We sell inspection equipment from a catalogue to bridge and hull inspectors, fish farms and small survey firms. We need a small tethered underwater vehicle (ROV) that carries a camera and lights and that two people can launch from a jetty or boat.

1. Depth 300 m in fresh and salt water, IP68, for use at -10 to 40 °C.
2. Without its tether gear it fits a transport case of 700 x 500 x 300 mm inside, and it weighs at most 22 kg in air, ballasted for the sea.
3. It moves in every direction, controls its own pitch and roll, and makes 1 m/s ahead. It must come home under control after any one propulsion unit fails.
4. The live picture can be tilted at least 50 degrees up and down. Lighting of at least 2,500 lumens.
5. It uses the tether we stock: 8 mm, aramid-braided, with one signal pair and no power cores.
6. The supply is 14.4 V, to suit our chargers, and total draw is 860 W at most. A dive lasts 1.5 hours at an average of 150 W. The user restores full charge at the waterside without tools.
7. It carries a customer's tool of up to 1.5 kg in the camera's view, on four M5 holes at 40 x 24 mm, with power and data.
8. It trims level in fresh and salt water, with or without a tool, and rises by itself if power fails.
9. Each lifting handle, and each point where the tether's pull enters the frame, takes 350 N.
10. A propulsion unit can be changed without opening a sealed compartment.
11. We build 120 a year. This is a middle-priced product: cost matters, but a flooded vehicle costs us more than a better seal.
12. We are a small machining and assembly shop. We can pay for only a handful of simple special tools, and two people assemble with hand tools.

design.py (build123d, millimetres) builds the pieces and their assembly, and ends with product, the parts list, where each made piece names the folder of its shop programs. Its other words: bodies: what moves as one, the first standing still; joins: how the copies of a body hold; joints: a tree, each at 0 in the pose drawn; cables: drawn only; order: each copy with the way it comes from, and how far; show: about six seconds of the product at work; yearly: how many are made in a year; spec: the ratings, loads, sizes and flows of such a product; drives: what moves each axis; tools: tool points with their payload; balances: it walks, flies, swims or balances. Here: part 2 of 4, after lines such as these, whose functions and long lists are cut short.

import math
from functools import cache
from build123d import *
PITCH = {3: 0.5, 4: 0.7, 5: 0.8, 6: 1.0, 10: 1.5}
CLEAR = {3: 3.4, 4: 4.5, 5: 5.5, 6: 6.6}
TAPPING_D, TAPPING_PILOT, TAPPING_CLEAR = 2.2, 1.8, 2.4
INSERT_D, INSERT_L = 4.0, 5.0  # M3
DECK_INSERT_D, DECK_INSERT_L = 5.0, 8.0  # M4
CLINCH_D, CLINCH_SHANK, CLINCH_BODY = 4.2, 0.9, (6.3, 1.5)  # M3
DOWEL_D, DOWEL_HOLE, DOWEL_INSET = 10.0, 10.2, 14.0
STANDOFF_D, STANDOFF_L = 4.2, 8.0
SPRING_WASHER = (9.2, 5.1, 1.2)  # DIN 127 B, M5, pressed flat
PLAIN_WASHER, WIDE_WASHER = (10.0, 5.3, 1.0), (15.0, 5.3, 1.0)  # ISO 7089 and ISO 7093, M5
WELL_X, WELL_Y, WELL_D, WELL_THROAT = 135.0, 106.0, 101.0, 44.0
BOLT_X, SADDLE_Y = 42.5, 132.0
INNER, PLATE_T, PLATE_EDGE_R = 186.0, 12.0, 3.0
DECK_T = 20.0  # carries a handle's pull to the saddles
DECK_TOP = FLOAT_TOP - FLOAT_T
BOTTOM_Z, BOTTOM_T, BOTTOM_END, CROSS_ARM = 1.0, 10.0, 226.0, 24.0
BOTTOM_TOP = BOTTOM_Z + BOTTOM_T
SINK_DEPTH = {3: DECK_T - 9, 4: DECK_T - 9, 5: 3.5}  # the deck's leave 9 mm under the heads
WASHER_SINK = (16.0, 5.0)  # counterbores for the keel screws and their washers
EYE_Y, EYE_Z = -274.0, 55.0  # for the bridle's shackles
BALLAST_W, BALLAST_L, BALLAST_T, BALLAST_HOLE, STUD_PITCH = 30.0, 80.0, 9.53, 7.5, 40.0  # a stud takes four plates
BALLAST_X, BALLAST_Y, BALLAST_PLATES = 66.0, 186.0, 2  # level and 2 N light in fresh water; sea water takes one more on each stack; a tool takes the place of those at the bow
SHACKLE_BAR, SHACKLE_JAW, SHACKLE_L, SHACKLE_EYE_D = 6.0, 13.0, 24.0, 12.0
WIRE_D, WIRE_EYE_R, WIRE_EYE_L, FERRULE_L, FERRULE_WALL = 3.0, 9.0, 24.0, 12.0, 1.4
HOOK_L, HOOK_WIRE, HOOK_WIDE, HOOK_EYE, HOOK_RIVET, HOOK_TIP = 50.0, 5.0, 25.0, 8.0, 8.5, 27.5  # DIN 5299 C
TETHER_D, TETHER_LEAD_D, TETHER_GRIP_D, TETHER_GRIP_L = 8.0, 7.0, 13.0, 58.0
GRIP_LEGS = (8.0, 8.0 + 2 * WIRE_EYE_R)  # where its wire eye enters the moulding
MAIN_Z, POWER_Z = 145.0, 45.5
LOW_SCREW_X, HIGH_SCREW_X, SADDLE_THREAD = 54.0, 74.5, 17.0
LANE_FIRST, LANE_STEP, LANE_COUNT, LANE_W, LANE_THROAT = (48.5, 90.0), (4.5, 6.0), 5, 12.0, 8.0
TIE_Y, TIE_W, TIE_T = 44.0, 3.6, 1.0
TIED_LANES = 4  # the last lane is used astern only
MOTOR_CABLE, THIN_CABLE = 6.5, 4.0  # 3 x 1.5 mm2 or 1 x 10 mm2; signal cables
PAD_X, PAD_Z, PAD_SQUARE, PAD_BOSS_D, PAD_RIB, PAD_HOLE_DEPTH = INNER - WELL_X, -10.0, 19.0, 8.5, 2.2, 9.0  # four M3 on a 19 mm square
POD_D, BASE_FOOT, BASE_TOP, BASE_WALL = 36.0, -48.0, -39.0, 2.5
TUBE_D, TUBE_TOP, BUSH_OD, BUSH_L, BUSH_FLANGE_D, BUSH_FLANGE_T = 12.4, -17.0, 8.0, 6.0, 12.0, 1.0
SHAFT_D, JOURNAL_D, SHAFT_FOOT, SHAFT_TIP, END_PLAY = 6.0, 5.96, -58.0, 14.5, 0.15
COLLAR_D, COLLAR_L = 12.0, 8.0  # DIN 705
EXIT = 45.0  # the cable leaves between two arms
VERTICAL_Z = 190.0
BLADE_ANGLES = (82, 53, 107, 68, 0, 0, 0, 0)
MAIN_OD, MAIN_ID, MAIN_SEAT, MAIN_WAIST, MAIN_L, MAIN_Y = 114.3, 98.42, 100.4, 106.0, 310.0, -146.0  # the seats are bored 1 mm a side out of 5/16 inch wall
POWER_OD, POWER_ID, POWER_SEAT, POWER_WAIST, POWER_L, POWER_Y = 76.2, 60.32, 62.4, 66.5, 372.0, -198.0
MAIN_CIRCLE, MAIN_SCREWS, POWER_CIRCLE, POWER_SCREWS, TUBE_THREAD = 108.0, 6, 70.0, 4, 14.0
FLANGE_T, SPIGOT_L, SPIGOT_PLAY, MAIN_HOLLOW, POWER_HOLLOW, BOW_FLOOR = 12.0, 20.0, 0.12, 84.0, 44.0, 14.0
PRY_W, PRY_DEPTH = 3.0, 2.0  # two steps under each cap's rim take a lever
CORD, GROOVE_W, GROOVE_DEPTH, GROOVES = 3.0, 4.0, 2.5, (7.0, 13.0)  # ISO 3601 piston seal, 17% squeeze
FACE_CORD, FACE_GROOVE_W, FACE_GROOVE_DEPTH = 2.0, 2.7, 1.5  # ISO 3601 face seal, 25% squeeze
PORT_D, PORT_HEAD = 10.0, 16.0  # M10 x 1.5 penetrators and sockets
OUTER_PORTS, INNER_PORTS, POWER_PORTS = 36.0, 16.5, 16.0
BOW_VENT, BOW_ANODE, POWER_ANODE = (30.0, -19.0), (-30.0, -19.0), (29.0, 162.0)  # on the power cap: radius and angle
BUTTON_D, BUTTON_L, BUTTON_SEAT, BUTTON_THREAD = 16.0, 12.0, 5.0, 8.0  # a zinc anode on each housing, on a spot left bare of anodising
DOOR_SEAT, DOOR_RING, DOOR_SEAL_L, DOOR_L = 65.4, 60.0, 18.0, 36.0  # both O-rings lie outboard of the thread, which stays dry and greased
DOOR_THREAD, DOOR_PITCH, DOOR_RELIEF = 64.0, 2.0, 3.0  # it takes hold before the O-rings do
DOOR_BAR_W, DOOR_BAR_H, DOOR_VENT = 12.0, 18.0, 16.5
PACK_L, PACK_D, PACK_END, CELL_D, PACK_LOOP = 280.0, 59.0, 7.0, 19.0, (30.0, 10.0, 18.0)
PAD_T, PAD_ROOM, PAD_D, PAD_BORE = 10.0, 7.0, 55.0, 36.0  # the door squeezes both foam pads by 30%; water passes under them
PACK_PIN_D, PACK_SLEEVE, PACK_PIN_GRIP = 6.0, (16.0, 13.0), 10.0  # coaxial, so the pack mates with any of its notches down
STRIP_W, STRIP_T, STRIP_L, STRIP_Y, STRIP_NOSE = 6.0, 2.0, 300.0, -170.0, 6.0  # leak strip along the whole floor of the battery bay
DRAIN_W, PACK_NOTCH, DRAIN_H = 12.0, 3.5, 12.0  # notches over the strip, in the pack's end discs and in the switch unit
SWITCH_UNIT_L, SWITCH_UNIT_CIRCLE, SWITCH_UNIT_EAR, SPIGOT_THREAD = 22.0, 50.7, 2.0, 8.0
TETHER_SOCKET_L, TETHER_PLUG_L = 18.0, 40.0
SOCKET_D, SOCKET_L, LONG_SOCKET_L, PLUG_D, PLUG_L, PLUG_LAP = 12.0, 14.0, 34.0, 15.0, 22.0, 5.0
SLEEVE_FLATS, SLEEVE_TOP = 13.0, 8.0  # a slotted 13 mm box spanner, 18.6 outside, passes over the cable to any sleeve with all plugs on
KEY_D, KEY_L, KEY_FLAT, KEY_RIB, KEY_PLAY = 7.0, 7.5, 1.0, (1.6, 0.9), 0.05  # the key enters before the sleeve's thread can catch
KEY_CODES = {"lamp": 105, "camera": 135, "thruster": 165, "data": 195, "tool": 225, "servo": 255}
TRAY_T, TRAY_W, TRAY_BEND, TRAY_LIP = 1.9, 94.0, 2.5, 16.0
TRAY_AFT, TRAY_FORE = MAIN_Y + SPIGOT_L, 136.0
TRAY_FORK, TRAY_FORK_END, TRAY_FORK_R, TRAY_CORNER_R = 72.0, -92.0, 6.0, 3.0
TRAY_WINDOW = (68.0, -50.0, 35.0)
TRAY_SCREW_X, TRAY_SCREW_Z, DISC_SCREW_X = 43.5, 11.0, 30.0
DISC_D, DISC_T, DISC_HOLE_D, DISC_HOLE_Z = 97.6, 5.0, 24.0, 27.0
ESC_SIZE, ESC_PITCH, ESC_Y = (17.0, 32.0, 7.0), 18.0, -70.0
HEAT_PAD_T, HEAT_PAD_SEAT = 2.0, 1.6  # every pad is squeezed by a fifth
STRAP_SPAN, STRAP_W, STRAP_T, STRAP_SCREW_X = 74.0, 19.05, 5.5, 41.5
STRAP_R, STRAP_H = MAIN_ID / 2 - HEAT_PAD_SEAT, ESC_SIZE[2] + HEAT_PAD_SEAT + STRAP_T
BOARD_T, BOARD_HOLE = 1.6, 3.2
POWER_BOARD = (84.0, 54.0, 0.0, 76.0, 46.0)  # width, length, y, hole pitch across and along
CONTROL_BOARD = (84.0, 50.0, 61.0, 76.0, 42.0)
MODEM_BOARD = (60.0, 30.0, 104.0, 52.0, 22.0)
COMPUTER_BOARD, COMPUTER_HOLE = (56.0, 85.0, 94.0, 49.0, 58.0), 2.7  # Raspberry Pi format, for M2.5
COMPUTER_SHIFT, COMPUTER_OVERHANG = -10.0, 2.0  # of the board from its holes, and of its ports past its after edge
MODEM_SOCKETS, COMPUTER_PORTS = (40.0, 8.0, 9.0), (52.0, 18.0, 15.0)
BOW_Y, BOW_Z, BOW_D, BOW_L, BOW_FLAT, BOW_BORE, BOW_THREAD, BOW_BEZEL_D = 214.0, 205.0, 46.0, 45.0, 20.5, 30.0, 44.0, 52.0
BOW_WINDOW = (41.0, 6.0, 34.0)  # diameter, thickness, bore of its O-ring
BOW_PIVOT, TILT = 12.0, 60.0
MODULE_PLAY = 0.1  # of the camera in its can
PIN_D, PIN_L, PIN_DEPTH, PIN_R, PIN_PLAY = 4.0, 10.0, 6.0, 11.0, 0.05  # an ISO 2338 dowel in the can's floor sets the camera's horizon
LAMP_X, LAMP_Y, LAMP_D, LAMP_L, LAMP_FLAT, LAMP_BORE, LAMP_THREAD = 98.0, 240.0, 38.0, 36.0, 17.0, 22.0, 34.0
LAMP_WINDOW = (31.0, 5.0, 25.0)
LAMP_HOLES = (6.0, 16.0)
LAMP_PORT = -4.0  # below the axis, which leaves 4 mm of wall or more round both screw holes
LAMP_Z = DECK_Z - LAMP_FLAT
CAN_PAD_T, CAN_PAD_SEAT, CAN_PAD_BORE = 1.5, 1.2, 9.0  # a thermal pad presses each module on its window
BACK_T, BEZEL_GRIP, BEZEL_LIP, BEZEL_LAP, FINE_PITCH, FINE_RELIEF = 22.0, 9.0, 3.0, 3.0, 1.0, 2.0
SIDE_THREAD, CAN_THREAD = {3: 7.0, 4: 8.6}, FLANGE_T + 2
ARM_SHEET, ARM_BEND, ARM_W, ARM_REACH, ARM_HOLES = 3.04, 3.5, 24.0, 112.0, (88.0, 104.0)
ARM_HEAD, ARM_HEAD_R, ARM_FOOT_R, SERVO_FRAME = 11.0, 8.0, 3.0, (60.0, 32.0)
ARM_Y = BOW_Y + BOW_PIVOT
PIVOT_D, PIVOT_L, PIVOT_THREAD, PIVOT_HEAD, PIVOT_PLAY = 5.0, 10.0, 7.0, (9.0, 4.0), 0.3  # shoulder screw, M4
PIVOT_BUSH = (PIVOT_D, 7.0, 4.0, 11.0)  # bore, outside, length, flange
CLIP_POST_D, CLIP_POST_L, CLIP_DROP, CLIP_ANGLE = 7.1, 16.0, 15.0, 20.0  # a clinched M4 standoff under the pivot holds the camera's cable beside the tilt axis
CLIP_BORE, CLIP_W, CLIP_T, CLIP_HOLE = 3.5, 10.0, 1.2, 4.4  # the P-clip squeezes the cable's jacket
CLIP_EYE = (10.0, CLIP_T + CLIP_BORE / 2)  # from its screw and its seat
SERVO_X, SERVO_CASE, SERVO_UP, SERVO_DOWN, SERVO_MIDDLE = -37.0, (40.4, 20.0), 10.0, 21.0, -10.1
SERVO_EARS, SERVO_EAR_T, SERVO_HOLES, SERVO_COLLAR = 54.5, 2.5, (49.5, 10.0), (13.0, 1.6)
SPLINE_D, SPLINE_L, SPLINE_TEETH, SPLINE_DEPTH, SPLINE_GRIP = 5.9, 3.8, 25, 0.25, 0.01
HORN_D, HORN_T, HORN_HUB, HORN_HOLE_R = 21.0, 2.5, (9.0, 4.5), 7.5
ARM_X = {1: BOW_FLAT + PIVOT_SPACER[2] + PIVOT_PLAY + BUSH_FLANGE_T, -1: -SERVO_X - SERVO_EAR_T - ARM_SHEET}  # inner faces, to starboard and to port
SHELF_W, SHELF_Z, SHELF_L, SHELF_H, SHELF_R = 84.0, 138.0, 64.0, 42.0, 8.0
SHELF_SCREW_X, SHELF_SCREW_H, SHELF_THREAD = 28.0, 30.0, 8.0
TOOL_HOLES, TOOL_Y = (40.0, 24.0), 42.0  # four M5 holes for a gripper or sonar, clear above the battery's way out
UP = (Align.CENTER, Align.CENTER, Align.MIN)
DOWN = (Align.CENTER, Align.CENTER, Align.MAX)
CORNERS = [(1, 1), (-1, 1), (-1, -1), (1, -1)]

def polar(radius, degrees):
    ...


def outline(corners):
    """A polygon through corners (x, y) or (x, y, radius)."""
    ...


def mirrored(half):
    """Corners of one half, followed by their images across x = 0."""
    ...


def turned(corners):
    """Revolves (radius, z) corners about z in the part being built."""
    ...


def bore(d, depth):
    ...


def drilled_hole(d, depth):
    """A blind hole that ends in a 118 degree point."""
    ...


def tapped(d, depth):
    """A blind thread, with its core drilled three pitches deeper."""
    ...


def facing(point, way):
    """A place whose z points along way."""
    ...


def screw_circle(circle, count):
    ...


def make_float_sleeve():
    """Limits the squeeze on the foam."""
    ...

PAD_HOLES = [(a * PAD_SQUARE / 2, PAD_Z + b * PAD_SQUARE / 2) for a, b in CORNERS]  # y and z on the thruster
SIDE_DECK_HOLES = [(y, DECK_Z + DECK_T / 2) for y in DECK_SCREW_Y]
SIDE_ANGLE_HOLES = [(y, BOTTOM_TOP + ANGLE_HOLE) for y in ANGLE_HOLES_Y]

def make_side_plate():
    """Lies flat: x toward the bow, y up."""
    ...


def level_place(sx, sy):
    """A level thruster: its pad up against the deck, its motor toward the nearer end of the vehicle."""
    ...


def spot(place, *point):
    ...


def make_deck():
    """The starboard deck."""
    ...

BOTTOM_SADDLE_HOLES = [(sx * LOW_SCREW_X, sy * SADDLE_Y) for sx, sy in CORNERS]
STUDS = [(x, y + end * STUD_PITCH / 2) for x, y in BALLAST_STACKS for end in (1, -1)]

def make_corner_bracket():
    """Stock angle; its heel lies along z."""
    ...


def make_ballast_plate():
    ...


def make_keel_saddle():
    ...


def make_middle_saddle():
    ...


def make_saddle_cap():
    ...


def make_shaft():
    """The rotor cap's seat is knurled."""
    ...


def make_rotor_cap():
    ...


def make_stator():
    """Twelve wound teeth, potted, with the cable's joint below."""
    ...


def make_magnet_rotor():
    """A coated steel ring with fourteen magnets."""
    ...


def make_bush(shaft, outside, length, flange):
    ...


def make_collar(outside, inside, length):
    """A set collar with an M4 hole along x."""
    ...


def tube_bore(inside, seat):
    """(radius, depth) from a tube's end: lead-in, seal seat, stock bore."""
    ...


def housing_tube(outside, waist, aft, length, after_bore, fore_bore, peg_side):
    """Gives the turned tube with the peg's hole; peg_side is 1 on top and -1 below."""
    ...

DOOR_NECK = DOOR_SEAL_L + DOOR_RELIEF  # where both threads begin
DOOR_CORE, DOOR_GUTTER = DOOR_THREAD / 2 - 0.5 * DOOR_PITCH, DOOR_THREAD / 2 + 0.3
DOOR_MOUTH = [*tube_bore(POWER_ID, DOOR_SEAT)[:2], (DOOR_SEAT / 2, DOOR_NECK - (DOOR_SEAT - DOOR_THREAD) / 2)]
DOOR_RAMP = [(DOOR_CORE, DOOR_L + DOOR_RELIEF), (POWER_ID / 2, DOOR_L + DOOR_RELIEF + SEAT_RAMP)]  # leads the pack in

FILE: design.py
def make_power_tube():
    door_end = [*DOOR_MOUTH, (DOOR_THREAD / 2, DOOR_NECK), (DOOR_THREAD / 2, DOOR_L), (DOOR_GUTTER, DOOR_L), (DOOR_GUTTER, DOOR_L + DOOR_RELIEF), *DOOR_RAMP]
    with BuildPart() as part:
        add(housing_tube(POWER_OD, POWER_WAIST, POWER_Y, POWER_L, tube_bore(POWER_ID, POWER_SEAT), door_end, 1))
        with Locations(*[facing((*p, 0), (0, 0, -1)) for p in screw_circle(POWER_CIRCLE, POWER_SCREWS)]):
            tapped(3, TUBE_THREAD)
    return part.part


def spigot_nose(seat, length):
    spigot = (seat - SPIGOT_PLAY) / 2
    return [(spigot - 0.5, -length), (spigot, 1.5 - length)]


def cap_outside(outside, seat):
    """(radius, z) from the spigot's end to the outer face; the flange meets the tube at z = 0."""
    nose = spigot_nose(seat, SPIGOT_L)
    return [*nose, (nose[1][0], 0), (outside / 2, 0), (outside / 2, FLANGE_T - 0.3), (outside / 2 - 0.3, FLANGE_T)]


def ring_grooves(seat):
    """Cuts a spigot's two O-ring grooves."""
    for z in GROOVES:
        low, high = -z - GROOVE_W / 2, -z + GROOVE_W / 2
        revolve(Plane.XZ * outline([(seat / 2, low), (seat / 2, high), (seat / 2 - GROOVE_DEPTH, high), (seat / 2 - GROOVE_DEPTH, low)]), Axis.Z, mode=Mode.SUBTRACT)


# Ports of the stern cap, as x and height from its axis; a box spanner passes over every fitting.
PORTS = {name: polar(OUTER_PORTS, angle) for name, angle in {
    "plus": 75, "thruster 1": 45, "lamp 1": 15, "thruster 8": -15, "camera": -45, "thruster 5": -75,
    "minus": 105, "thruster 2": 135, "lamp 2": 165, "thruster 7": 195, "servo": 225, "thruster 6": 255}.items()}
INNER_RING = ("thruster 4", "thruster 3", "depth", "data", "tool")
PORTS |= {name: polar(INNER_PORTS, 54 + 72 * k) for k, name in enumerate(INNER_RING)}
POWER_CAP_PORTS = {name: polar(POWER_PORTS, 54 + 72 * k) for k, name in enumerate(("plus", "minus", "switch", "data", "tether"))}
TRAY_HOLES = [(TRAY_SCREW_X, TRAY_SCREW_Z), (-TRAY_SCREW_X, TRAY_SCREW_Z)]
SWITCH_UNIT_HOLES = [(SWITCH_UNIT_CIRCLE / 2, 0), (-SWITCH_UNIT_CIRCLE / 2, 0)]
# Blind holes in the outer faces, by thread and depth
POWER_CAP_HOLES = {(4, BUTTON_THREAD): [polar(*POWER_ANODE)]}
BOW_CAP_HOLES = {(4, BUTTON_THREAD): [BOW_ANODE], (5, SHELF_THREAD): [(side * SHELF_SCREW_X, SHELF_Z + SHELF_SCREW_H - MAIN_Z) for side in (1, -1)]}


def ported_cap(outside, seat, hollow, circle, count, ports, inner_holes=(), outer_holes=None, floor=FLANGE_T):
    """A flange on a hollow spigot with two O-ring grooves."""
    with BuildPart() as part:
        turned([(0, FLANGE_T - floor), (hollow / 2, FLANGE_T - floor), (hollow / 2, -SPIGOT_L), *cap_outside(outside, seat), (0, FLANGE_T)])
        ring_grooves(seat)
        with Locations(*[(*p, FLANGE_T) for p in screw_circle(circle, count)]):
            bore(CLEAR[3], FLANGE_T)
        with Locations(*[(*p, FLANGE_T) for p in ports]):
            bore(PORT_D, floor)
        with GridLocations(outside, 0, 2, 1):
            Box(2 * PRY_W, outside, PRY_DEPTH, align=UP, mode=Mode.SUBTRACT)
        for p in inner_holes:
            with Locations(facing((*p, -SPIGOT_L), (0, 0, -1))):
                tapped(3, SPIGOT_THREAD)
        for size, spots in (outer_holes or {}).items():
            with Locations(*[(*p, FLANGE_T) for p in spots]):
                tapped(*size)
    return part.part


def make_stern_cap():
    return ported_cap(MAIN_OD, MAIN_SEAT, MAIN_HOLLOW, MAIN_CIRCLE, MAIN_SCREWS, PORTS.values(), TRAY_HOLES)


def make_bow_cap():
    """It carries the vent, an anode and the tool shelf, and no wire."""
    return ported_cap(MAIN_OD, MAIN_SEAT, MAIN_HOLLOW, MAIN_CIRCLE, MAIN_SCREWS, [BOW_VENT], (), BOW_CAP_HOLES, BOW_FLOOR)


def make_power_cap():
    return ported_cap(POWER_OD, POWER_SEAT, POWER_HOLLOW, POWER_CIRCLE, POWER_SCREWS, POWER_CAP_PORTS.values(), SWITCH_UNIT_HOLES, POWER_CAP_HOLES)


DOOR_TOP, DOOR_ROOT = FLANGE_T + DOOR_BAR_H, DOOR_THREAD / 2 - 0.75 * DOOR_PITCH
DOOR_NOSE = [(DOOR_ROOT, -DOOR_L), (DOOR_THREAD / 2, DOOR_THREAD / 2 - DOOR_ROOT - DOOR_L)]
DOOR_SPIGOT = [(DOOR_THREAD / 2, -DOOR_SEAL_L), spigot_nose(DOOR_SEAT, DOOR_SEAL_L)[1], ((DOOR_SEAT - SPIGOT_PLAY) / 2, 0), (POWER_OD / 2, 0)]


def make_battery_door():
    """It screws in by its bar and carries only the vent, so the pack comes out forward with no tool and no wire in its way."""
    with BuildPart() as part:
        turned([(0, 0), (POWER_HOLLOW / 2, 0), (POWER_HOLLOW / 2, -DOOR_L), *DOOR_NOSE, (DOOR_THREAD / 2, -DOOR_NECK), (DOOR_ROOT, -DOOR_NECK), (DOOR_ROOT, -DOOR_SEAL_L),
                *DOOR_SPIGOT, (POWER_OD / 2, DOOR_TOP - 1), (POWER_OD / 2 - 1, DOOR_TOP), (0, DOOR_TOP)])
        ring_grooves(DOOR_SEAT)
        with Locations((0, 0, FLANGE_T)):
            with GridLocations(POWER_OD + DOOR_BAR_W, 0, 2, 1):
                Box(POWER_OD, POWER_OD, DOOR_BAR_H, align=UP, mode=Mode.SUBTRACT)
            with Locations((DOOR_VENT, 0)):
                bore(PORT_D, FLANGE_T)
    return part.part


def make_button_anode():
    with BuildPart() as part:
        turned([(CLEAR[4] / 2, 0), (BUTTON_D / 2, 0), (BUTTON_D / 2, BUTTON_L, 2), (3.8, BUTTON_L), (3.8, BUTTON_SEAT), (CLEAR[4] / 2, BUTTON_SEAT)])
    return part.part


def face_groove(ring_bore, z):
    """Cuts the groove of a face seal; outside pressure seats the ring on its inner wall."""
    revolve(Plane.XZ * outline([(ring_bore / 2, z), (ring_bore / 2, z - FACE_GROOVE_DEPTH), (ring_bore / 2 + FACE_GROOVE_W, z - FACE_GROOVE_DEPTH),
                                (ring_bore / 2 + FACE_GROOVE_W, z)]), Axis.Z, mode=Mode.SUBTRACT)


def make_battery_pad():
    with BuildPart() as part:
        Cylinder(PAD_D / 2, PAD_T, align=UP)
        Hole(PAD_BORE / 2)
    return part.part


def make_leak_strip():
    """Stuck on the floor of the bay, about the tube's axis."""
    floor = -POWER_ID / 2
    with BuildPart() as part:
        side = outline([(0, floor - 1), (0, floor + STRIP_T), (STRIP_L - STRIP_NOSE, floor + STRIP_T), (STRIP_L, floor + STRIP_T / 3), (STRIP_L, floor - 1)])
        extrude(Plane.YZ * side, STRIP_W / 2, both=True)
        Cylinder(POWER_ID / 2, 2 * STRIP_L + 2, rotation=(90, 0, 0), mode=Mode.INTERSECT)
    return part.part


def make_battery():
    """Four rings of six cells between two notched end discs."""
    (span, width, height), depth = PACK_LOOP, PACK_PIN_GRIP + 1
    pin, outer, inner = PACK_PIN_D / 2, PACK_SLEEVE[0] / 2, PACK_SLEEVE[1] / 2
    with BuildPart() as part:
        with BuildSketch():
            Circle(CELL_D + 3)
            with PolarLocations(CELL_D + 0.5, 6):
                Circle(CELL_D / 2)
        extrude(amount=PACK_L)
        for z in (0, PACK_L - PACK_END):
            turned([(0, z), (PACK_D / 2 - 1, z), (PACK_D / 2, z + 1), (PACK_D / 2, z + PACK_END - 1), (PACK_D / 2 - 1, z + PACK_END), (0, z + PACK_END)])
        with PolarLocations(PACK_D / 2, 6, start_angle=30):
            Box(2 * PACK_NOTCH, DRAIN_W, PACK_L, align=UP, mode=Mode.SUBTRACT)
        for socket_section in ([(0, 0), (pin + 1, 0), (pin, 2), (pin, depth), (0, depth)],
                               [(inner - 1, 0), (outer + 1, 0), (outer, 2), (outer, depth), (inner, depth), (inner, 2)]):
            revolve(Plane.XZ * outline(socket_section), Axis.Z, mode=Mode.SUBTRACT)
        with BuildSketch(Plane.XZ) as loop:
            add(outline(mirrored([(span / 2, PACK_L), (span / 2, PACK_L + height, 10)])))
            add(outline(mirrored([(span / 2 - 1.5, PACK_L), (span / 2 - 1.5, PACK_L + height - 1.5, 8.5)])), mode=Mode.SUBTRACT)
        extrude(loop.sketch, width / 2, both=True)
    return part.part


def make_battery_contact(outside, inside=0.0):
    """The pin or the sleeve of the switch unit's blind-mate plug, dead while the pack is out; z = 0 lies on the unit's face."""
    tip, lead_in = PAD_ROOM + PACK_PIN_GRIP, min(1, (outside - inside) / 6)
    with BuildPart() as part:
        turned([(inside / 2, -PACK_PIN_GRIP), (outside / 2, -PACK_PIN_GRIP), (outside / 2, tip - 2), (outside / 2 - lead_in, tip), (inside / 2, tip)])
    return part.part


def make_switch_unit():
    """Potted battery switch, fuse and current sensor."""
    with BuildPart() as part:
        Cylinder(PACK_D / 2, SWITCH_UNIT_L, align=UP)
        with Locations((0, -PACK_D / 2)):
            Box(DRAIN_W, 2 * DRAIN_H, SWITCH_UNIT_L, align=UP, mode=Mode.SUBTRACT)
        with BuildSketch(Plane.XY.offset(SWITCH_UNIT_L)):
            Circle(PACK_SLEEVE[0] / 2)
            Circle(PACK_SLEEVE[1] / 2, mode=Mode.SUBTRACT)
            Circle(PACK_PIN_D / 2)
        extrude(amount=-PACK_PIN_GRIP, mode=Mode.SUBTRACT)
        with Locations(*[(*p, SWITCH_UNIT_L) for p in SWITCH_UNIT_HOLES]):
            bore(CLEAR[3], SWITCH_UNIT_L)
            bore(7, SWITCH_UNIT_L - SWITCH_UNIT_EAR)
    return part.part


# ================================================================ tray and what it carries
def board_holes(board):
    _, _, y, across, along = board
    return [(sx * across / 2, y + sy * along / 2) for sx, sy in CORNERS]


UPPER_STANDOFFS = board_holes(POWER_BOARD) + board_holes(CONTROL_BOARD) + board_holes(MODEM_BOARD)
LOWER_STANDOFFS = board_holes(COMPUTER_BOARD)
STRAP_HOLES = [(STRAP_SCREW_X, ESC_Y), (-STRAP_SCREW_X, ESC_Y)]


def tray_openings():
    width, aft, fore = TRAY_WINDOW
    with BuildSketch(mode=Mode.PRIVATE) as sketch:
        with Locations((0, TRAY_AFT)):
            RectangleRounded(TRAY_FORK, 2 * (TRAY_FORK_END - TRAY_AFT), TRAY_FORK_R)
        with Locations((0, (aft + fore) / 2)):
            RectangleRounded(width, fore - aft, TRAY_CORNER_R)
        with Locations(*UPPER_STANDOFFS, *LOWER_STANDOFFS):
            Circle(STANDOFF_D / 2)
        with Locations(*STRAP_HOLES):
            Circle(CLEAR[3] / 2)
    return sketch.sketch


def make_tray():
    """Its underside lies at z = 0; both ends are bent up."""
    outer, hole_z = TRAY_BEND + TRAY_T, TRAY_SCREW_Z + TRAY_T / 2
    with BuildPart() as part:
        section = outline([(TRAY_AFT, TRAY_LIP), (TRAY_AFT, 0, outer), (TRAY_FORE, 0, outer), (TRAY_FORE, TRAY_LIP), (TRAY_FORE - TRAY_T, TRAY_LIP),
                           (TRAY_FORE - TRAY_T, TRAY_T, TRAY_BEND), (TRAY_AFT + TRAY_T, TRAY_T, TRAY_BEND), (TRAY_AFT + TRAY_T, TRAY_LIP)])
        extrude(Plane.YZ * section, TRAY_W / 2, both=True)
        fillet(part.edges().filter_by(Axis.Y).group_by(Axis.Z)[-1], TRAY_CORNER_R)
        extrude(tray_openings(), TRAY_LIP, mode=Mode.SUBTRACT)
        for side in (1, -1):
            with Locations(facing((side * TRAY_SCREW_X, TRAY_AFT, hole_z), (0, -1, 0))):
                bore(CLEAR[3], TRAY_T)
            with Locations(facing((side * DISC_SCREW_X, TRAY_FORE, hole_z), (0, 1, 0))):
                bore(CLINCH_D, TRAY_T)
    return part.part


def make_tray_disc():
    """Centres the tray's fore end in the tube."""
    with BuildPart() as part:
        with BuildSketch():
            Circle(DISC_D / 2)
            with GridLocations(0, 2 * DISC_HOLE_Z, 1, 2):
                Circle(DISC_HOLE_D / 2, mode=Mode.SUBTRACT)
            with Locations((DISC_SCREW_X, TRAY_SCREW_Z), (-DISC_SCREW_X, TRAY_SCREW_Z)):
                Circle(CLEAR[3] / 2, mode=Mode.SUBTRACT)
        extrude(amount=DISC_T)
        chamfer([e for e in part.edges().filter_by(GeomType.CIRCLE).group_by(Axis.Z)[-1] if e.radius > DISC_HOLE_D], 1.5)
    return part.part


def strap_profile():
    """About the tube's axis, y up."""
    with BuildSketch(mode=Mode.PRIVATE) as sketch:
        Circle(STRAP_R)
        with Locations((0, (TRAY_T + STRAP_H) / 2)):
            Rectangle(MAIN_ID, STRAP_H, mode=Mode.INTERSECT)
        with Locations((0, TRAY_T / 2)):
            RectangleRounded(STRAP_SPAN, 2 * (STRAP_H - STRAP_T), 1, mode=Mode.SUBTRACT)
    return sketch.sketch


def make_controller_strap():
    """Stands on the tray over four controllers, and leads their heat to the tube's wall at both ends."""
    with BuildPart() as part:
        extrude(strap_profile(), STRAP_W)
        with Locations(*[facing((side * STRAP_SCREW_X, TRAY_T / 2 + STRAP_H, STRAP_W / 2), (0, 1, 0)) for side in (1, -1)]):
            bore(CLEAR[3], STRAP_H)
    return part.part


def make_wall_pad():
    """Laid round the ends of both straps."""
    with BuildPart() as part:
        with BuildSketch():
            Circle(STRAP_R + HEAT_PAD_T)
            Circle(STRAP_R, mode=Mode.SUBTRACT)
            with Locations((STRAP_R, 0)):
                Rectangle(STRAP_R, 2 * STRAP_H, mode=Mode.INTERSECT)
        extrude(amount=STRAP_W / 2, both=True)
    return part.part


def bare_board(board, shift=0.0, hole=BOARD_HOLE):
    width, length, _, across, along = board
    with BuildPart() as part:
        with BuildSketch():
            with Locations((0, shift)):
                Rectangle(width, length)
            with GridLocations(across, along, 2, 2):
                Circle(hole / 2, mode=Mode.SUBTRACT)
        extrude(amount=BOARD_T)
    return part.part


def make_power_board():
    return bare_board(POWER_BOARD)


def make_control_board():
    return bare_board(CONTROL_BOARD)


def make_modem():
    with BuildPart() as part:
        add(bare_board(MODEM_BOARD))
        with Locations((0, -MODEM_BOARD[1] / 2 + MODEM_SOCKETS[1] / 2, BOARD_T)):
            Box(*MODEM_SOCKETS, align=UP)
        with Locations((-8, 6, BOARD_T)):
            Box(14, 14, 2, align=UP)
        with Locations((11, 6, BOARD_T)):
            Box(12, 10, 7, align=UP)  # line transformer
    return part.part

def make_computer():
    with BuildPart() as part:
        add(bare_board(COMPUTER_BOARD, COMPUTER_SHIFT, COMPUTER_HOLE))
        with Locations((0, COMPUTER_SHIFT - COMPUTER_BOARD[1] / 2 - COMPUTER_OVERHANG + COMPUTER_PORTS[1] / 2, BOARD_T)):
            Box(*COMPUTER_PORTS, align=UP)  # USB and Ethernet
        with Locations((0, 2, BOARD_T)):
            Box(26, 26, 2, align=UP)
            with GridLocations(6, 0, 5, 1):
                Box(2, 26, 9, align=UP)  # heat sink
    return part.part


def make_block(*size):
    with BuildPart() as part:
        Box(*size, align=UP)
    return part.part


def make_controller():
    with BuildPart() as part:
        Box(*ESC_SIZE, align=UP)
        fillet(part.edges().filter_by(Axis.Y), 1.5)
    return part.part


# ================================================================ bow camera and lamps
def can_outside(d, length, thread):
    """(radius, z) from the back to the threaded mouth."""
    shoulder, relief = length - BEZEL_GRIP - 0.5, thread / 2 - 0.8
    return [(d / 2 - 0.8, 0), (d / 2, 0.8), (d / 2, shoulder), (relief, shoulder), (relief, shoulder + FINE_RELIEF), (thread / 2, shoulder + FINE_RELIEF),
            (thread / 2, length - 0.7), (thread / 2 - 0.7, length)]


def flat_length(length):
    return length - BEZEL_GRIP - 2


def can(d, length, thread, inside, window, flats, port=0.0, pins=()):
    """A small pressure can with a port behind, at x = port, and a face seal in front. flats: for each its x, and the thread and (y, z) of its holes. pins: dowel holes in its floor."""
    with BuildPart() as part:
        turned([(0, 0), *can_outside(d, length, thread), (inside / 2, length), (inside / 2, BACK_T), (0, BACK_T)])
        with Locations(facing((port, 0, 0), (0, 0, -1))):
            bore(PORT_D, CAN_THREAD)
            bore(PORT_D - PITCH[10], BACK_T)
        for p in pins:
            with Locations((*p, BACK_T)):
                bore(PIN_D, PIN_DEPTH)
                drilled_hole(PIN_D - 0.2, PIN_DEPTH + 1)
        face_groove(window[2], length)
        for x, size, holes in flats:
            with Locations((math.copysign(abs(x) + d / 4, x), 0, 0)):
                Box(d / 2, d, flat_length(length), align=UP, mode=Mode.SUBTRACT)
            with Locations(*[facing((x, *p), (x, 0, 0)) for p in holes]):
                tapped(size, SIDE_THREAD[size])
    return part.part


BOW_FLATS = [(BOW_FLAT, 3, [(HORN_HOLE_R, BOW_PIVOT), (-HORN_HOLE_R, BOW_PIVOT)]), (-BOW_FLAT, 4, [(0, BOW_PIVOT)])]  # for the servo's horn and the pivot screw
LAMP_FLATS = [(LAMP_FLAT, 4, [(0, z) for z in LAMP_HOLES])]
CAMERA_PIN = (0, PIN_R)


def make_bow_camera_body():
    return can(BOW_D, BOW_L, BOW_THREAD, BOW_BORE, BOW_WINDOW, BOW_FLATS, pins=[CAMERA_PIN])


def make_lamp_body():
    return can(LAMP_D, LAMP_L, LAMP_THREAD, LAMP_BORE, LAMP_WINDOW, LAMP_FLATS, LAMP_PORT)


def bezel_length(window):
    return BEZEL_GRIP + window[1] + BEZEL_LIP


def bezel(d, thread, window):
    """Screws on and presses the window on its O-ring; z = 0 is its open end."""
    seat, pocket, aperture = BEZEL_GRIP + window[1], window[0] / 2 + 0.3, window[0] / 2 - BEZEL_LAP
    relief, length = thread / 2 + 0.2, bezel_length(window)
    with BuildPart() as part:
        turned([(thread / 2, 0), (d / 2 - 0.4, 0), (d / 2, 0.4), (d / 2, length - 1), (d / 2 - 1, length), (aperture, length), (aperture, seat), (pocket, seat),
                (pocket, BEZEL_GRIP + FINE_RELIEF), (relief, BEZEL_GRIP + FINE_RELIEF), (relief, BEZEL_GRIP), (thread / 2, BEZEL_GRIP)])
    return part.part


def make_bow_camera_bezel():
    return bezel(BOW_BEZEL_D, BOW_THREAD, BOW_WINDOW)


def make_lamp_bezel():
    return bezel(LAMP_D, LAMP_THREAD, LAMP_WINDOW)


def make_disc(d, thickness):
    with BuildPart() as part:
        Cylinder(d / 2, thickness, align=UP)
    return part.part


def make_bow_camera_module():
    """The locating hole in its back lies over the top of its sensor; it doesn't go home any other way round."""
    length, radius = BOW_L - BACK_T - CAN_PAD_SEAT, (BOW_BORE - MODULE_PLAY) / 2
    with BuildPart() as part:
        turned([(0, 0), (radius - 0.8, 0), (radius, 0.8), (radius, length), (12, length), (8, length - 4), (0, length - 2)])
        with Locations(facing((*CAMERA_PIN, 0), (0, 0, -1))):
            CounterSinkHole((PIN_D + PIN_PLAY) / 2, PIN_D / 2 + 0.5, PIN_L - PIN_DEPTH, 90)
    return part.part


def make_camera_pad():
    with BuildPart() as part:
        add(make_sleeve(BOW_BORE - 1, CAN_PAD_BORE, CAN_PAD_T, UP))
        with Locations(CAMERA_PIN):
            Hole(PIN_D / 2 + 0.25)
    return part.part


def make_dowel_pin():
    """ISO 2338."""
    with BuildPart() as part:
        Cylinder(PIN_D / 2, PIN_L, align=UP)
        chamfer(part.edges().filter_by(GeomType.CIRCLE), 0.4)
    return part.part


def make_led_module():
    length = LAMP_L - BACK_T - CAN_PAD_SEAT
    with BuildPart() as part:
        turned([(0, 0), (LAMP_BORE / 2 - 0.2, 0), (LAMP_BORE / 2 - 0.2, length), (LAMP_BORE / 2 - 1.2, length), (4, length - 7), (0, length - 7)])
    return part.part


SERVO_SCREWS = [(SERVO_MIDDLE + a * SERVO_HOLES[0] / 2, b * SERVO_HOLES[1] / 2) for a, b in CORNERS]


def arm_upright(side, foot=0.0):
    """An arm seen from the side, y forward and the height above the deck, from foot upward. The port one frames the servo."""
    pivot, half = BOW_Z - DECK_TOP, ARM_W / 2
    with BuildSketch(mode=Mode.PRIVATE) as sketch:
        if side > 0:
            add(outline(mirrored([(half, foot), (half, pivot + ARM_HEAD, ARM_HEAD_R)])))
        else:
            aft, fore, low, high = SERVO_MIDDLE - SERVO_FRAME[0] / 2, SERVO_MIDDLE + SERVO_FRAME[0] / 2, pivot - SERVO_FRAME[1] / 2, pivot + SERVO_FRAME[1] / 2
            add(outline([(half, foot), *[(*c, ARM_FOOT_R) for c in ((half, low), (fore, low), (fore, high), (aft, high), (aft, low), (-half, low))], (-half, foot)]))
            with Locations((SERVO_MIDDLE, pivot)):
                RectangleRounded(SERVO_CASE[0] + 0.6, SERVO_CASE[1] + 0.6, 0.8, mode=Mode.SUBTRACT)
            with Locations(*[(y, pivot + z) for y, z in SERVO_SCREWS]):
                Circle(CLEAR[3] / 2, mode=Mode.SUBTRACT)
    return sketch.sketch


def bow_arm(side):
    """side: 1 to starboard, -1 to port. Its foot lies on z = 0, with y = 0 under the camera's pivot."""
    pivot, inner = BOW_Z - DECK_TOP, ARM_X[side]
    section = [(ARM_REACH, 0), (inner, 0, ARM_BEND + ARM_SHEET), (inner, 2 * pivot), (inner + ARM_SHEET, 2 * pivot), (inner + ARM_SHEET, ARM_SHEET, ARM_BEND), (ARM_REACH, ARM_SHEET)]
    with BuildPart() as part:
        extrude(Plane.XZ * outline([(side * c[0], *c[1:]) for c in section]), SERVO_FRAME[0], both=True)
        extrude(Plane.YZ * arm_upright(side), ARM_REACH, both=True, mode=Mode.INTERSECT)
        fillet([e for e in part.edges().filter_by(Axis.Z) if abs(e.center().X) > ARM_REACH - 1], ARM_FOOT_R)
        with Locations(*[(side * x, 0, ARM_SHEET) for x in ARM_HOLES]):
            bore(CLEAR[4], ARM_SHEET)
        if side > 0:
            with Locations(facing((inner, 0, pivot), (-1, 0, 0))):
                bore(PIVOT_BUSH[1], ARM_SHEET)  # reamed
            with Locations(facing((inner, 0, pivot - CLIP_DROP), (-1, 0, 0))):
                bore(CLIP_POST_D, ARM_SHEET)
    return part.part


def make_starboard_bow_arm():
    return bow_arm(1)


def make_port_bow_arm():
    return bow_arm(-1)


def make_servo_case():
    with BuildPart() as part:
        with BuildSketch(Plane.XY.offset(-SERVO_DOWN)):
            with Locations((SERVO_MIDDLE, 0)):
                RectangleRounded(*SERVO_CASE, 1.5)
        extrude(amount=SERVO_DOWN + SERVO_UP)
        with BuildSketch():
            with Locations((SERVO_MIDDLE, 0)):
                RectangleRounded(SERVO_EARS, SERVO_CASE[1], 1.5)
            with Locations(*SERVO_SCREWS):
                Circle(CLEAR[3] / 2, mode=Mode.SUBTRACT)
        extrude(amount=SERVO_EAR_T)
        with Locations((0, 0, SERVO_UP)):
            Cylinder(SERVO_COLLAR[0] / 2, SERVO_COLLAR[1], align=UP)  # shaft seal
        with Locations((0, 0, SERVO_UP + SERVO_COLLAR[1])):
            bore(SPLINE_D + 0.1, SERVO_UP)
    return part.part


def spline(d):
    return outline([polar(d / 2 - k % 2 * SPLINE_DEPTH, 180 * k / SPLINE_TEETH) for k in range(2 * SPLINE_TEETH)])


def make_servo_output():
    with BuildPart() as part:
        with Locations((0, 0, SERVO_UP + SERVO_COLLAR[1])):
            Cylinder(SPLINE_D / 2, SERVO_UP - 0.1, align=DOWN)
        extrude(Plane.XY.offset(SERVO_UP + SERVO_COLLAR[1]) * spline(SPLINE_D), SPLINE_L)
    return part.part


def make_servo_horn():
    """Its face lies on the camera at z = 0."""
    with BuildPart() as part:
        Cylinder(HORN_D / 2, HORN_T, align=DOWN)
        Cylinder(HORN_HUB[0] / 2, HORN_HUB[1], align=DOWN)
        extrude(spline(SPLINE_D - 2 * SPLINE_GRIP), -HORN_HUB[1], mode=Mode.SUBTRACT)
        with GridLocations(0, 2 * HORN_HOLE_R, 1, 2):
            Hole(CLEAR[3] / 2)
    return part.part


def shelf_holes():
    with BuildSketch(mode=Mode.PRIVATE) as sketch:
        with Locations((0, TOOL_Y)):
            with GridLocations(*TOOL_HOLES, 2, 2):
                Circle(CLEAR[5] / 2)
    return sketch.sketch


def make_tool_shelf():
    """The tool hangs under it, in the camera's view. Its flange lies on the bow cap at y = 0, its underside at z = 0."""
    section = outline([(SHELF_L, 0), (0, 0, ARM_BEND + ARM_SHEET), (0, SHELF_H), (ARM_SHEET, SHELF_H), (ARM_SHEET, ARM_SHEET, ARM_BEND), (SHELF_L, ARM_SHEET)])
    with BuildPart() as part:
        extrude(Plane.YZ * section, SHELF_W / 2, both=True)
        fillet(part.edges().filter_by(Axis.Y).group_by(Axis.Z)[-1] + part.edges().filter_by(Axis.Z).group_by(Axis.Y)[-1], SHELF_R)
        extrude(shelf_holes(), ARM_SHEET, mode=Mode.SUBTRACT)
        with Locations(*[facing((side * SHELF_SCREW_X, 0, SHELF_SCREW_H), (0, -1, 0)) for side in (1, -1)]):
            bore(CLEAR[5], ARM_SHEET)
    return part.part


# ================================================================ bridle
SHACKLE_R = (SHACKLE_JAW + SHACKLE_BAR) / 2
SHACKLE_BOW = SHACKLE_L + SHACKLE_BAR - SHACKLE_R  # from the pin to the centre of the bow


def make_shackle():
    """Its pin lies along x, its bow toward -y."""
    with BuildPart() as part:
        with BuildLine():
            Line((SHACKLE_R, 0), (SHACKLE_R, -SHACKLE_BOW))
            CenterArc((0, -SHACKLE_BOW), SHACKLE_R, 0, -180)
            Line((-SHACKLE_R, -SHACKLE_BOW), (-SHACKLE_R, 0))
        with BuildSketch(Plane.XZ):
            with Locations((SHACKLE_R, 0)):
                Circle(SHACKLE_BAR / 2 - 0.1)
        sweep()
        for side, hole in ((1, SHACKLE_BAR + 0.2), (-1, SHACKLE_BAR)):  # one eye is plain, the other tapped
            with Locations(facing((side * (SHACKLE_JAW / 2 + SHACKLE_BAR), 0, 0), (side, 0, 0))):
                Cylinder(SHACKLE_EYE_D / 2, SHACKLE_BAR, align=DOWN)
                bore(hole, SHACKLE_BAR)
    return part.part


def make_shackle_pin():
    """Its collar seats at z = 0."""
    with BuildPart() as part:
        Cylinder(SHACKLE_BAR / 2, SHACKLE_JAW + 2 * SHACKLE_BAR, align=DOWN)
        Cylinder(4.5, 2, align=UP)
        with BuildSketch(Plane.XZ):
            with Locations((0, 6)):
                Circle(5)
                Circle(1.2, mode=Mode.SUBTRACT)
        extrude(amount=1.5, both=True)
    return part.part


def make_ferrule():
    """Swaged round two wires that lie along z, side by side in x."""
    with BuildPart() as part:
        with BuildSketch():
            SlotCenterToCenter(WIRE_D, WIRE_D + 2 * FERRULE_WALL)
            SlotCenterToCenter(WIRE_D, WIRE_D, mode=Mode.SUBTRACT)
        extrude(amount=FERRULE_L, dir=(0, 0, 1))
    return part.part


HOOK_SMALL, HOOK_BIG = (HOOK_EYE + HOOK_WIRE) / 2, (HOOK_WIDE - HOOK_WIRE) / 2  # radii of its ends, to the wire's middle
HOOK_HIGH = HOOK_L - 1.5 * HOOK_WIRE - HOOK_BIG


def make_snap_hook():
    """It stands in the plane y = 0, its narrow end at the origin; the sprung gate is drawn shut, in one with it"""
    turn = 180 + 2 * math.degrees(math.atan2(HOOK_BIG - HOOK_SMALL, HOOK_HIGH - HOOK_EYE / 2))
    with BuildPart() as part:
        with BuildLine(Plane.XZ):
            Line((HOOK_SMALL, HOOK_TIP), (HOOK_SMALL, HOOK_HIGH))
            wide = CenterArc((HOOK_SMALL - HOOK_BIG, HOOK_HIGH), HOOK_BIG, 0, turn)
            narrow = CenterArc((0, HOOK_EYE / 2), HOOK_SMALL, turn, 360 - turn)
            Line(wide @ 1, narrow @ 0)
            Line(narrow @ 1, (HOOK_SMALL, HOOK_RIVET))
        with BuildSketch(Plane((HOOK_SMALL, 0, HOOK_RIVET))):
            Circle(HOOK_WIRE / 2)
        sweep()
        with Locations((HOOK_SMALL, 0, (HOOK_RIVET + HOOK_TIP) / 2)):
            Cylinder(HOOK_WIRE / 2 + 0.5, HOOK_TIP - HOOK_RIVET + HOOK_WIRE)  # gate
    return part.part


def make_tether_grip():
    """Moulded on the tether's aramid braid, with a wire eye; the yellow line leaves at z = 0 and the slack lead at the far end."""
    with BuildPart() as part:
        turned([(TETHER_D / 2, 0), (TETHER_D / 2 + 1, 0), (TETHER_GRIP_D / 2, 8), (TETHER_GRIP_D / 2, TETHER_GRIP_L - 12), (TETHER_D / 2 + 0.5, TETHER_GRIP_L), (TETHER_D / 2, TETHER_GRIP_L)])
    return part.part


# ================================================================ standard parts
@cache
def make_cap_screw(d, length):
    """ISO 4762."""
    head, key = {2.5: (4.5, 2.0), 3: (5.5, 2.5), 4: (7.0, 3.0)}[d]
    with BuildPart() as part:
        turned([(0, -length), (0.38 * d, -length), (d / 2, 0.12 * d - length), (d / 2, 0), (head / 2, 0), (head / 2, 0.9 * d), (head / 2 - 0.1 * d, d), (0, d)])
        with BuildSketch(Plane.XY.offset(d)):
            RegularPolygon(key / 2, 6, major_radius=False)
        extrude(amount=-0.55 * d, mode=Mode.SUBTRACT)
    return part.part


@cache
def make_button_screw(d, length):
    """ISO 7380."""
    head, key = {3: (5.7, 2.0), 4: (7.6, 2.5), 5: (9.5, 3.0), 6: (10.5, 4.0)}[d]
    high = 0.55 * d
    with BuildPart() as part:
        turned([(0, -length), (0.38 * d, -length), (d / 2, 0.12 * d - length), (d / 2, 0), (head / 2, 0), (head / 2, 0.15 * high), (0.42 * head, 0.55 * high),
                (0.25 * head, high), (0, high)])
        with BuildSketch(Plane.XY.offset(high)):
            RegularPolygon(key / 2, 6, major_radius=False)
        extrude(amount=-0.6 * high, mode=Mode.SUBTRACT)
    return part.part


@cache
def make_tapping_screw(length):
    with BuildPart() as part:
        turned([(0, -length), (0.2, -length), (TAPPING_D / 2, 1.76 - length), (TAPPING_D / 2, 0), (2.1, 0), (2.1, 1.06), (1.4, 1.83), (0, 1.83)])
        with Locations((0, 0, 1.83)):
            with PolarLocations(0, 2, angular_range=180):
                Box(2.2, 0.5, 0.9, align=DOWN, mode=Mode.SUBTRACT)
    return part.part


def make_set_screw():
    """ISO 4026 M4 x 4."""
    with BuildPart() as part:
        turned([(0, -4), (1.55, -4), (2, -3.52), (2, 0), (0, 0)])
        with BuildSketch():
            RegularPolygon(1, 6, major_radius=False)
        extrude(amount=-1.56, mode=Mode.SUBTRACT)
    return part.part


def make_pivot_screw():
    """Shoulder screw; the shoulder seats at z = 0."""
    head, top = PIVOT_HEAD[0] / 2, PIVOT_L + PIVOT_HEAD[1]
    with BuildPart() as part:
        turned([(0, -PIVOT_THREAD), (2, -PIVOT_THREAD), (2, 0), (PIVOT_D / 2 - 0.01, 0), (PIVOT_D / 2 - 0.01, PIVOT_L), (head, PIVOT_L), (head, top), (0, top)])
        with BuildSketch(Plane.XY.offset(top)):
            RegularPolygon(1.25, 6, major_radius=False)
        extrude(amount=-2, mode=Mode.SUBTRACT)
    return part.part


def make_sleeve(outside, inside, length, align):
    with BuildPart() as part:
        Cylinder(outside / 2, length, align=align)
        Hole(inside / 2)
    return part.part


def make_spring_washer():
    outside, _, thickness = SPRING_WASHER
    with BuildPart() as part:
        add(make_sleeve(*SPRING_WASHER, UP))
        with Locations(Location((outside / 2, 0, thickness / 2), (30, 0, 0))):
            Box(0.75 * outside, 0.3, 4, mode=Mode.SUBTRACT)
    return part.part


def make_clinch_nut():
    with BuildPart() as part:
        Cylinder(CLINCH_BODY[0] / 2, CLINCH_BODY[1], align=UP)
        Cylinder(CLINCH_D / 2, CLINCH_SHANK, align=DOWN)
        Hole(1.5)
    return part.part


def make_dome_nut():
    """DIN 986 M5, self-locking."""
    with BuildPart() as part:
        with BuildSketch():
            RegularPolygon(4, 6, major_radius=False)
        extrude(amount=4.4)
        turned([(0, 4.4), (3.8, 4.4), (3.8, 10.8, 3.79), (0, 10.8)])
        Cylinder(2.5, 8, align=UP, mode=Mode.SUBTRACT)
    return part.part


def make_lock_nut():
    """ISO 10511 M3."""
    with BuildPart() as part:
        with BuildSketch():
            RegularPolygon(2.75, 6, major_radius=False)
        extrude(amount=2.4)
        turned([(0, 2.4), (2.6, 2.4), (2.2, 4), (0, 4)])
        Hole(1.5)
    return part.part


def make_knurled_nut():
    """DIN 466 M5."""
    with BuildPart() as part:
        turned([(2.5, 0), (5, 0), (5, 6.5), (10, 6.5), (10, 11.5), (2.5, 11.5)])
    return part.part


def make_cross_dowel():
    with BuildPart() as part:
        Cylinder(DOWEL_D / 2, DECK_T, align=DOWN)
        chamfer(part.edges().filter_by(GeomType.CIRCLE), 0.5)
        with Locations(facing((DOWEL_D / 2, 0, -DECK_T / 2), (1, 0, 0))):
            bore(5, DOWEL_D)
        Box(DOWEL_D, 1.5, 1.5, align=DOWN, mode=Mode.SUBTRACT)
    return part.part


def make_o_ring(inside, cord):
    with BuildPart() as part:
        Torus((inside + cord) / 2, cord / 2)
    return part.part


def make_port_fitting(head, cable=0.0):
    """A fitting for an M10 port, with its own face seal: a hexagon, then head, as (radius, z) corners."""
    with BuildPart() as part:
        with BuildSketch():
            RegularPolygon(7, 6, major_radius=False)
        extrude(amount=5)
        turned([(0, -FLANGE_T), (PORT_D / 2 - 0.8, -FLANGE_T), (PORT_D / 2, 0.8 - FLANGE_T), (PORT_D / 2, 5), *head, (0, head[-1][1])])
        if cable:
            Hole(cable / 2)
    return part.part


def make_penetrator(cable):
    return make_port_fitting([(6.5, 5), (6.5, PORT_HEAD - 3), (5, PORT_HEAD)], cable)


def key_section(kind, play=0.0):
    """Round, with a flat and the rib of its kind."""
    (width, height), radius = KEY_RIB, KEY_D / 2 + play
    with BuildSketch(mode=Mode.PRIVATE) as sketch:
        Circle(radius)
        with Locations((2 * radius - KEY_FLAT, 0)):
            Rectangle(2 * radius, 2 * radius, mode=Mode.SUBTRACT)
        with PolarLocations(radius, 1, KEY_CODES[kind]):
            Rectangle(2 * height, width + 2 * play)
    return sketch.sketch


@cache
def make_socket(kind, length=SOCKET_L):
    """The recess in its face takes only the plug of its own kind."""
    with BuildPart() as part:
        add(make_port_fitting([(SOCKET_D / 2, 5), (SOCKET_D / 2, length)]))
        extrude(Plane.XY.offset(length) * key_section(kind, KEY_PLAY), -KEY_L - 0.5, mode=Mode.SUBTRACT)
    return part.part


@cache
def make_plug(kind, blank=False):
    """Moulded on its cable, with a hexagon sleeve that screws on the socket; a blank one closes the spare socket."""
    with BuildPart() as part:
        turned([(SOCKET_D / 2, -PLUG_LAP), (PLUG_D / 2, -PLUG_LAP), (PLUG_D / 2, 1), (0, 1), (0, 0), (SOCKET_D / 2, 0)])
        with BuildSketch(Plane.XY.offset(1)):
            RegularPolygon(SLEEVE_FLATS / 2, 6, major_radius=False)
            Circle(PLUG_D / 2 - 0.2, mode=Mode.INTERSECT)
        extrude(amount=SLEEVE_TOP - 1)
        if not blank:
            with Locations((0, 0, SLEEVE_TOP)):
                Cone(SLEEVE_FLATS / 2 - 1, MOTOR_CABLE / 2 + 1, PLUG_L - SLEEVE_TOP, align=UP)
        extrude(key_section(kind), -KEY_L)
    return part.part


def make_cable_tie():
    """Drawn tight round a row of cables that lies along x."""
    span, grip = (TIED_LANES - 1) * math.hypot(*LANE_STEP), MOTOR_CABLE - 0.6
    with BuildPart() as part:
        with BuildSketch():
            SlotCenterToCenter(span, grip + 2 * TIE_T)
            with Locations((0, grip / 2 + 2.5)):
                RectangleRounded(5, 4, 0.5)
            SlotCenterToCenter(span, grip, mode=Mode.SUBTRACT)
        extrude(amount=TIE_W / 2, both=True)
    return part.part


def make_cable_clip():
    """P-clip, drawn screwed shut round a cable that runs along x; its screw stands on the z axis."""
    with BuildPart() as part:
        with BuildSketch():
            add(outline(mirrored([(CLIP_W / 2, -CLIP_W / 2, 0.4 * CLIP_W), (CLIP_W / 2, CLIP_EYE[0])])))
            Circle(CLIP_HOLE / 2, mode=Mode.SUBTRACT)
        extrude(amount=2 * CLIP_T)
        with Locations(facing((0, *CLIP_EYE), (1, 0, 0))):
            Cylinder(CLIP_BORE / 2 + CLIP_T, CLIP_W)
            Cylinder(CLIP_BORE / 2, CLIP_W, mode=Mode.SUBTRACT)
    return part.part


def make_tether_plug():
    """In-line wet-mate plug with its locking sleeve; it screws on the socket's M12 thread."""
    with BuildPart() as part:
        turned([(6, -10), (8.5, -10), (8.5, 14), (7, 16), (7, 24), (4, TETHER_PLUG_L), (0, TETHER_PLUG_L), (0, 0), (6, 0)])
    return part.part


# ================================================================ places
X, Y, Z = Vector(1, 0, 0), Vector(0, 1, 0), Vector(0, 0, 1)
SIDES = (1, -1)
FLIP = Rot(180, 0, 0)


def aft_facing(y, z, x=0.0):
    return Plane(origin=(x, y, z), x_dir=X, z_dir=-Y).location


def fore_facing(y, z, x=0.0, x_dir=-X):
    return Plane(origin=(x, y, z), x_dir=x_dir, z_dir=Y).location


# Thrusters 1 to 4 are vertical, 5 to 8 level; each four go starboard bow, port bow, port quarter, starboard quarter.
THRUSTERS = [Location((sx * WELL_X, sy * WELL_Y, VERTICAL_Z), (0, 0, 90 - 90 * sx)) for sx, sy in CORNERS] + [level_place(sx, sy) for sx, sy in CORNERS]
EXITS = [180] * 4 + [90, -90, 0, 0]  # cables leave inboard, but upward from the two level thrusters astern
MOTORS = [place * Rot(0, 0, angle - EXIT) for place, angle in zip(THRUSTERS, EXITS)]
ROTORS = [place * Rot(0, 0, angle - (180 if k in (1, 2) else 0)) for k, (place, angle) in enumerate(zip(THRUSTERS, BLADE_ANGLES))]
ARM_ANGLES = range(45, 360, 90)
COLLAR_Z = BASE_FOOT - BUSH_FLANGE_T - END_PLAY - COLLAR_L / 2

STERN_CAP = aft_facing(MAIN_Y, MAIN_Z)
BOW_CAP = fore_facing(MAIN_Y + MAIN_L, MAIN_Z)
POWER_CAP, BATTERY_DOOR = aft_facing(POWER_Y, POWER_Z), fore_facing(POWER_Y + POWER_L, POWER_Z)
SWITCH_UNIT = fore_facing(POWER_Y + SPIGOT_L, POWER_Z)
TRAY = Pos(0, 0, MAIN_Z)
TRAY_FACES = [TRAY * Pos(0, 0, TRAY_T / 2), TRAY * Rot(0, 180, 0) * Pos(0, 0, TRAY_T / 2)]  # upper, lower
BOARD_H = STANDOFF_L - TRAY_T
DISC = fore_facing(TRAY_FORE, MAIN_Z)
BOW_CAMERA = fore_facing(BOW_Y, BOW_Z)
SERVO = Plane(origin=(SERVO_X, ARM_Y, BOW_Z), x_dir=Y, z_dir=X).location
HORN = SERVO * Pos(0, 0, -SERVO_X - BOW_FLAT)
CLIP_POST = Plane(origin=(ARM_X[1], ARM_Y, BOW_Z - CLIP_DROP), x_dir=Y, z_dir=X).location
CLIP = CLIP_POST * Pos(0, 0, CLIP_POST_L) * Rot(0, 0, -CLIP_ANGLE)
SHELF = Pos(0, MAIN_Y + MAIN_L + FLANGE_T, SHELF_Z)
ANODES = [BOW_CAP * Pos(*BOW_ANODE, FLANGE_T), POWER_CAP * Pos(*polar(*POWER_ANODE), FLANGE_T)]
LAMPS = [fore_facing(LAMP_Y, LAMP_Z, side * LAMP_X, Z) for side in SIDES]
PACK_Y = POWER_Y + SPIGOT_L + SWITCH_UNIT_L + PAD_ROOM
THRUSTER_PORTS = [f"thruster {n}" for n in range(1, 9)]
BATTERY_PORTS, LAMP_PORTS = ["plus", "minus"], ["lamp 1", "lamp 2"]


def stern_port(name):
    return STERN_CAP * Pos(*PORTS[name], FLANGE_T)


def socket_face(name):
    return stern_port(name) * Pos(0, 0, LONG_SOCKET_L if name in INNER_RING else SOCKET_L)


def power_port(name):
    return POWER_CAP * Pos(*POWER_CAP_PORTS[name], FLANGE_T)


def tie_place(side, y):
    x, z = [first + step * (TIED_LANES - 1) / 2 for first, step in zip(LANE_FIRST, LANE_STEP)]
    return Plane(origin=(side * x, y, z), x_dir=(side * LANE_STEP[0], 0, LANE_STEP[1]), z_dir=side * Y).location


def side_screws(holes):
    return [facing((side * (INNER + PLATE_T), y, z), side * X) for side in SIDES for y, z in holes]


def towards(start, end, across):
    """A place at start with z toward end, and x as near to across as it can lie."""
    along = (Vector(end) - Vector(start)).normalized()
    return Plane(origin=start, x_dir=across - along * across.dot(along), z_dir=along).location


def wire_eye(bar, bar_d, end, across):
    """The place of a wire's eye that is hooked round a bar and pulled toward end; its crown is the origin."""
    return towards(bar, end, across) * Pos(0, 0, -(bar_d + WIRE_D) / 2)


def bottom_screws(holes):
    return [facing((x, y, BOTTOM_Z + SINK_DEPTH[5]), -Z) for x, y in holes]


KEEL_SEATS = [facing((*p, BOTTOM_Z + WASHER_SINK[1]), -Z) for p in BOTTOM_SADDLE_HOLES]
SADDLE_SEATS = [Pos(sx * HIGH_SCREW_X, sy * SADDLE_Y, DECK_TOP) for sx, sy in CORNERS]
BALLAST_SEATS = [Pos(*p, BOTTOM_TOP + BALLAST_PLATES * BALLAST_T) for p in STUDS]
SIDE_SEATS = side_screws(SIDE_DECK_HOLES) + side_screws(SIDE_ANGLE_HOLES)
PAD_SEATS = [place * facing((PAD_X + (PLATE_T if k < 4 else DECK_T - SINK_DEPTH[3]), *p), X) for k, place in enumerate(THRUSTERS) for p in PAD_HOLES]
ARM_SEATS = [Pos(side * x, ARM_Y, DECK_TOP) for side in SIDES for x in ARM_HOLES]

# The tether pulls through its grip's eye on a snap hook, which takes both wires of the bridle; they end in shackles on the side plates.
SHACKLES = [Location((side * (INNER + PLATE_T / 2), EYE_Y - (CLEAR[6] - SHACKLE_BAR) / 2, EYE_Z), (0, 90 - 90 * side, 0)) for side in SIDES]
TETHER_GRIP = towards((6, -400, 48), (86, -390, 48), Z)
BRIDLE_WAYS = [[(126, -339, 59)], [(-112, -319, 55), (-46, -336, 58)]]
GRIP_EYE = towards(spot(TETHER_GRIP, TETHER_GRIP_D / 2 + HOOK_WIRE, 0, GRIP_LEGS[1] - (HOOK_WIRE + WIRE_D) / 2 - 0.5), BRIDLE_WAYS[0][0], Z)

SNAP_HOOK = GRIP_EYE * Rot(180, 0, -90) * Pos(HOOK_BIG - HOOK_SMALL, 0, -HOOK_HIGH - HOOK_BIG)
WIRE_EYES = []
for shackle, way, bar in zip(SHACKLES, BRIDLE_WAYS, ((0, 0, -HOOK_WIRE / 2), (HOOK_SMALL - 2 * HOOK_BIG, 0, HOOK_HIGH))):
    bow = spot(shackle, 0, -SHACKLE_BOW, 0)
    WIRE_EYES += [wire_eye(bow + Vector(way[0][0] - bow.X, way[0][1] - bow.Y).normalized() * SHACKLE_R, SHACKLE_BAR, way[0], Z),
                  wire_eye(spot(SNAP_HOOK, *bar), HOOK_WIRE, way[-1], spot(SNAP_HOOK, 0, 1, 0) - spot(SNAP_HOOK, 0, 0, 0))]

if __name__ == "__main__":
    side_plate, deck, corner_bracket, ballast_plate, float_sleeve = make_side_plate(), make_deck(), make_corner_bracket(), make_ballast_plate(), make_float_sleeve()
    keel_saddle, middle_saddle, saddle_cap, cross_dowel, knurled_nut = make_keel_saddle(), make_middle_saddle(), make_saddle_cap(), make_cross_dowel(), make_knurled_nut()
    shaft, rotor_cap, stator, magnet_rotor, bush, dome_nut = make_shaft(), make_rotor_cap(), make_stator(), make_magnet_rotor(), make_bush(SHAFT_D, BUSH_OD, BUSH_L, BUSH_FLANGE_D), make_dome_nut()
    collar, set_screw, insert = make_collar(COLLAR_D, SHAFT_D, COLLAR_L), make_set_screw(), make_sleeve(INSERT_D, 3, INSERT_L, DOWN)
    deck_insert, clinch_nut, plain_washer = make_sleeve(DECK_INSERT_D, 4, DECK_INSERT_L, DOWN), make_clinch_nut(), make_sleeve(*PLAIN_WASHER, UP)
    wide_washer, spring_washer, lamp_pad = make_sleeve(*WIDE_WASHER, UP), make_spring_washer(), make_sleeve(LAMP_BORE - 1, CAN_PAD_BORE, CAN_PAD_T, UP)
    battery_pad, thick_penetrator, thin_penetrator = make_battery_pad(), make_penetrator(MOTOR_CABLE), make_penetrator(THIN_CABLE)
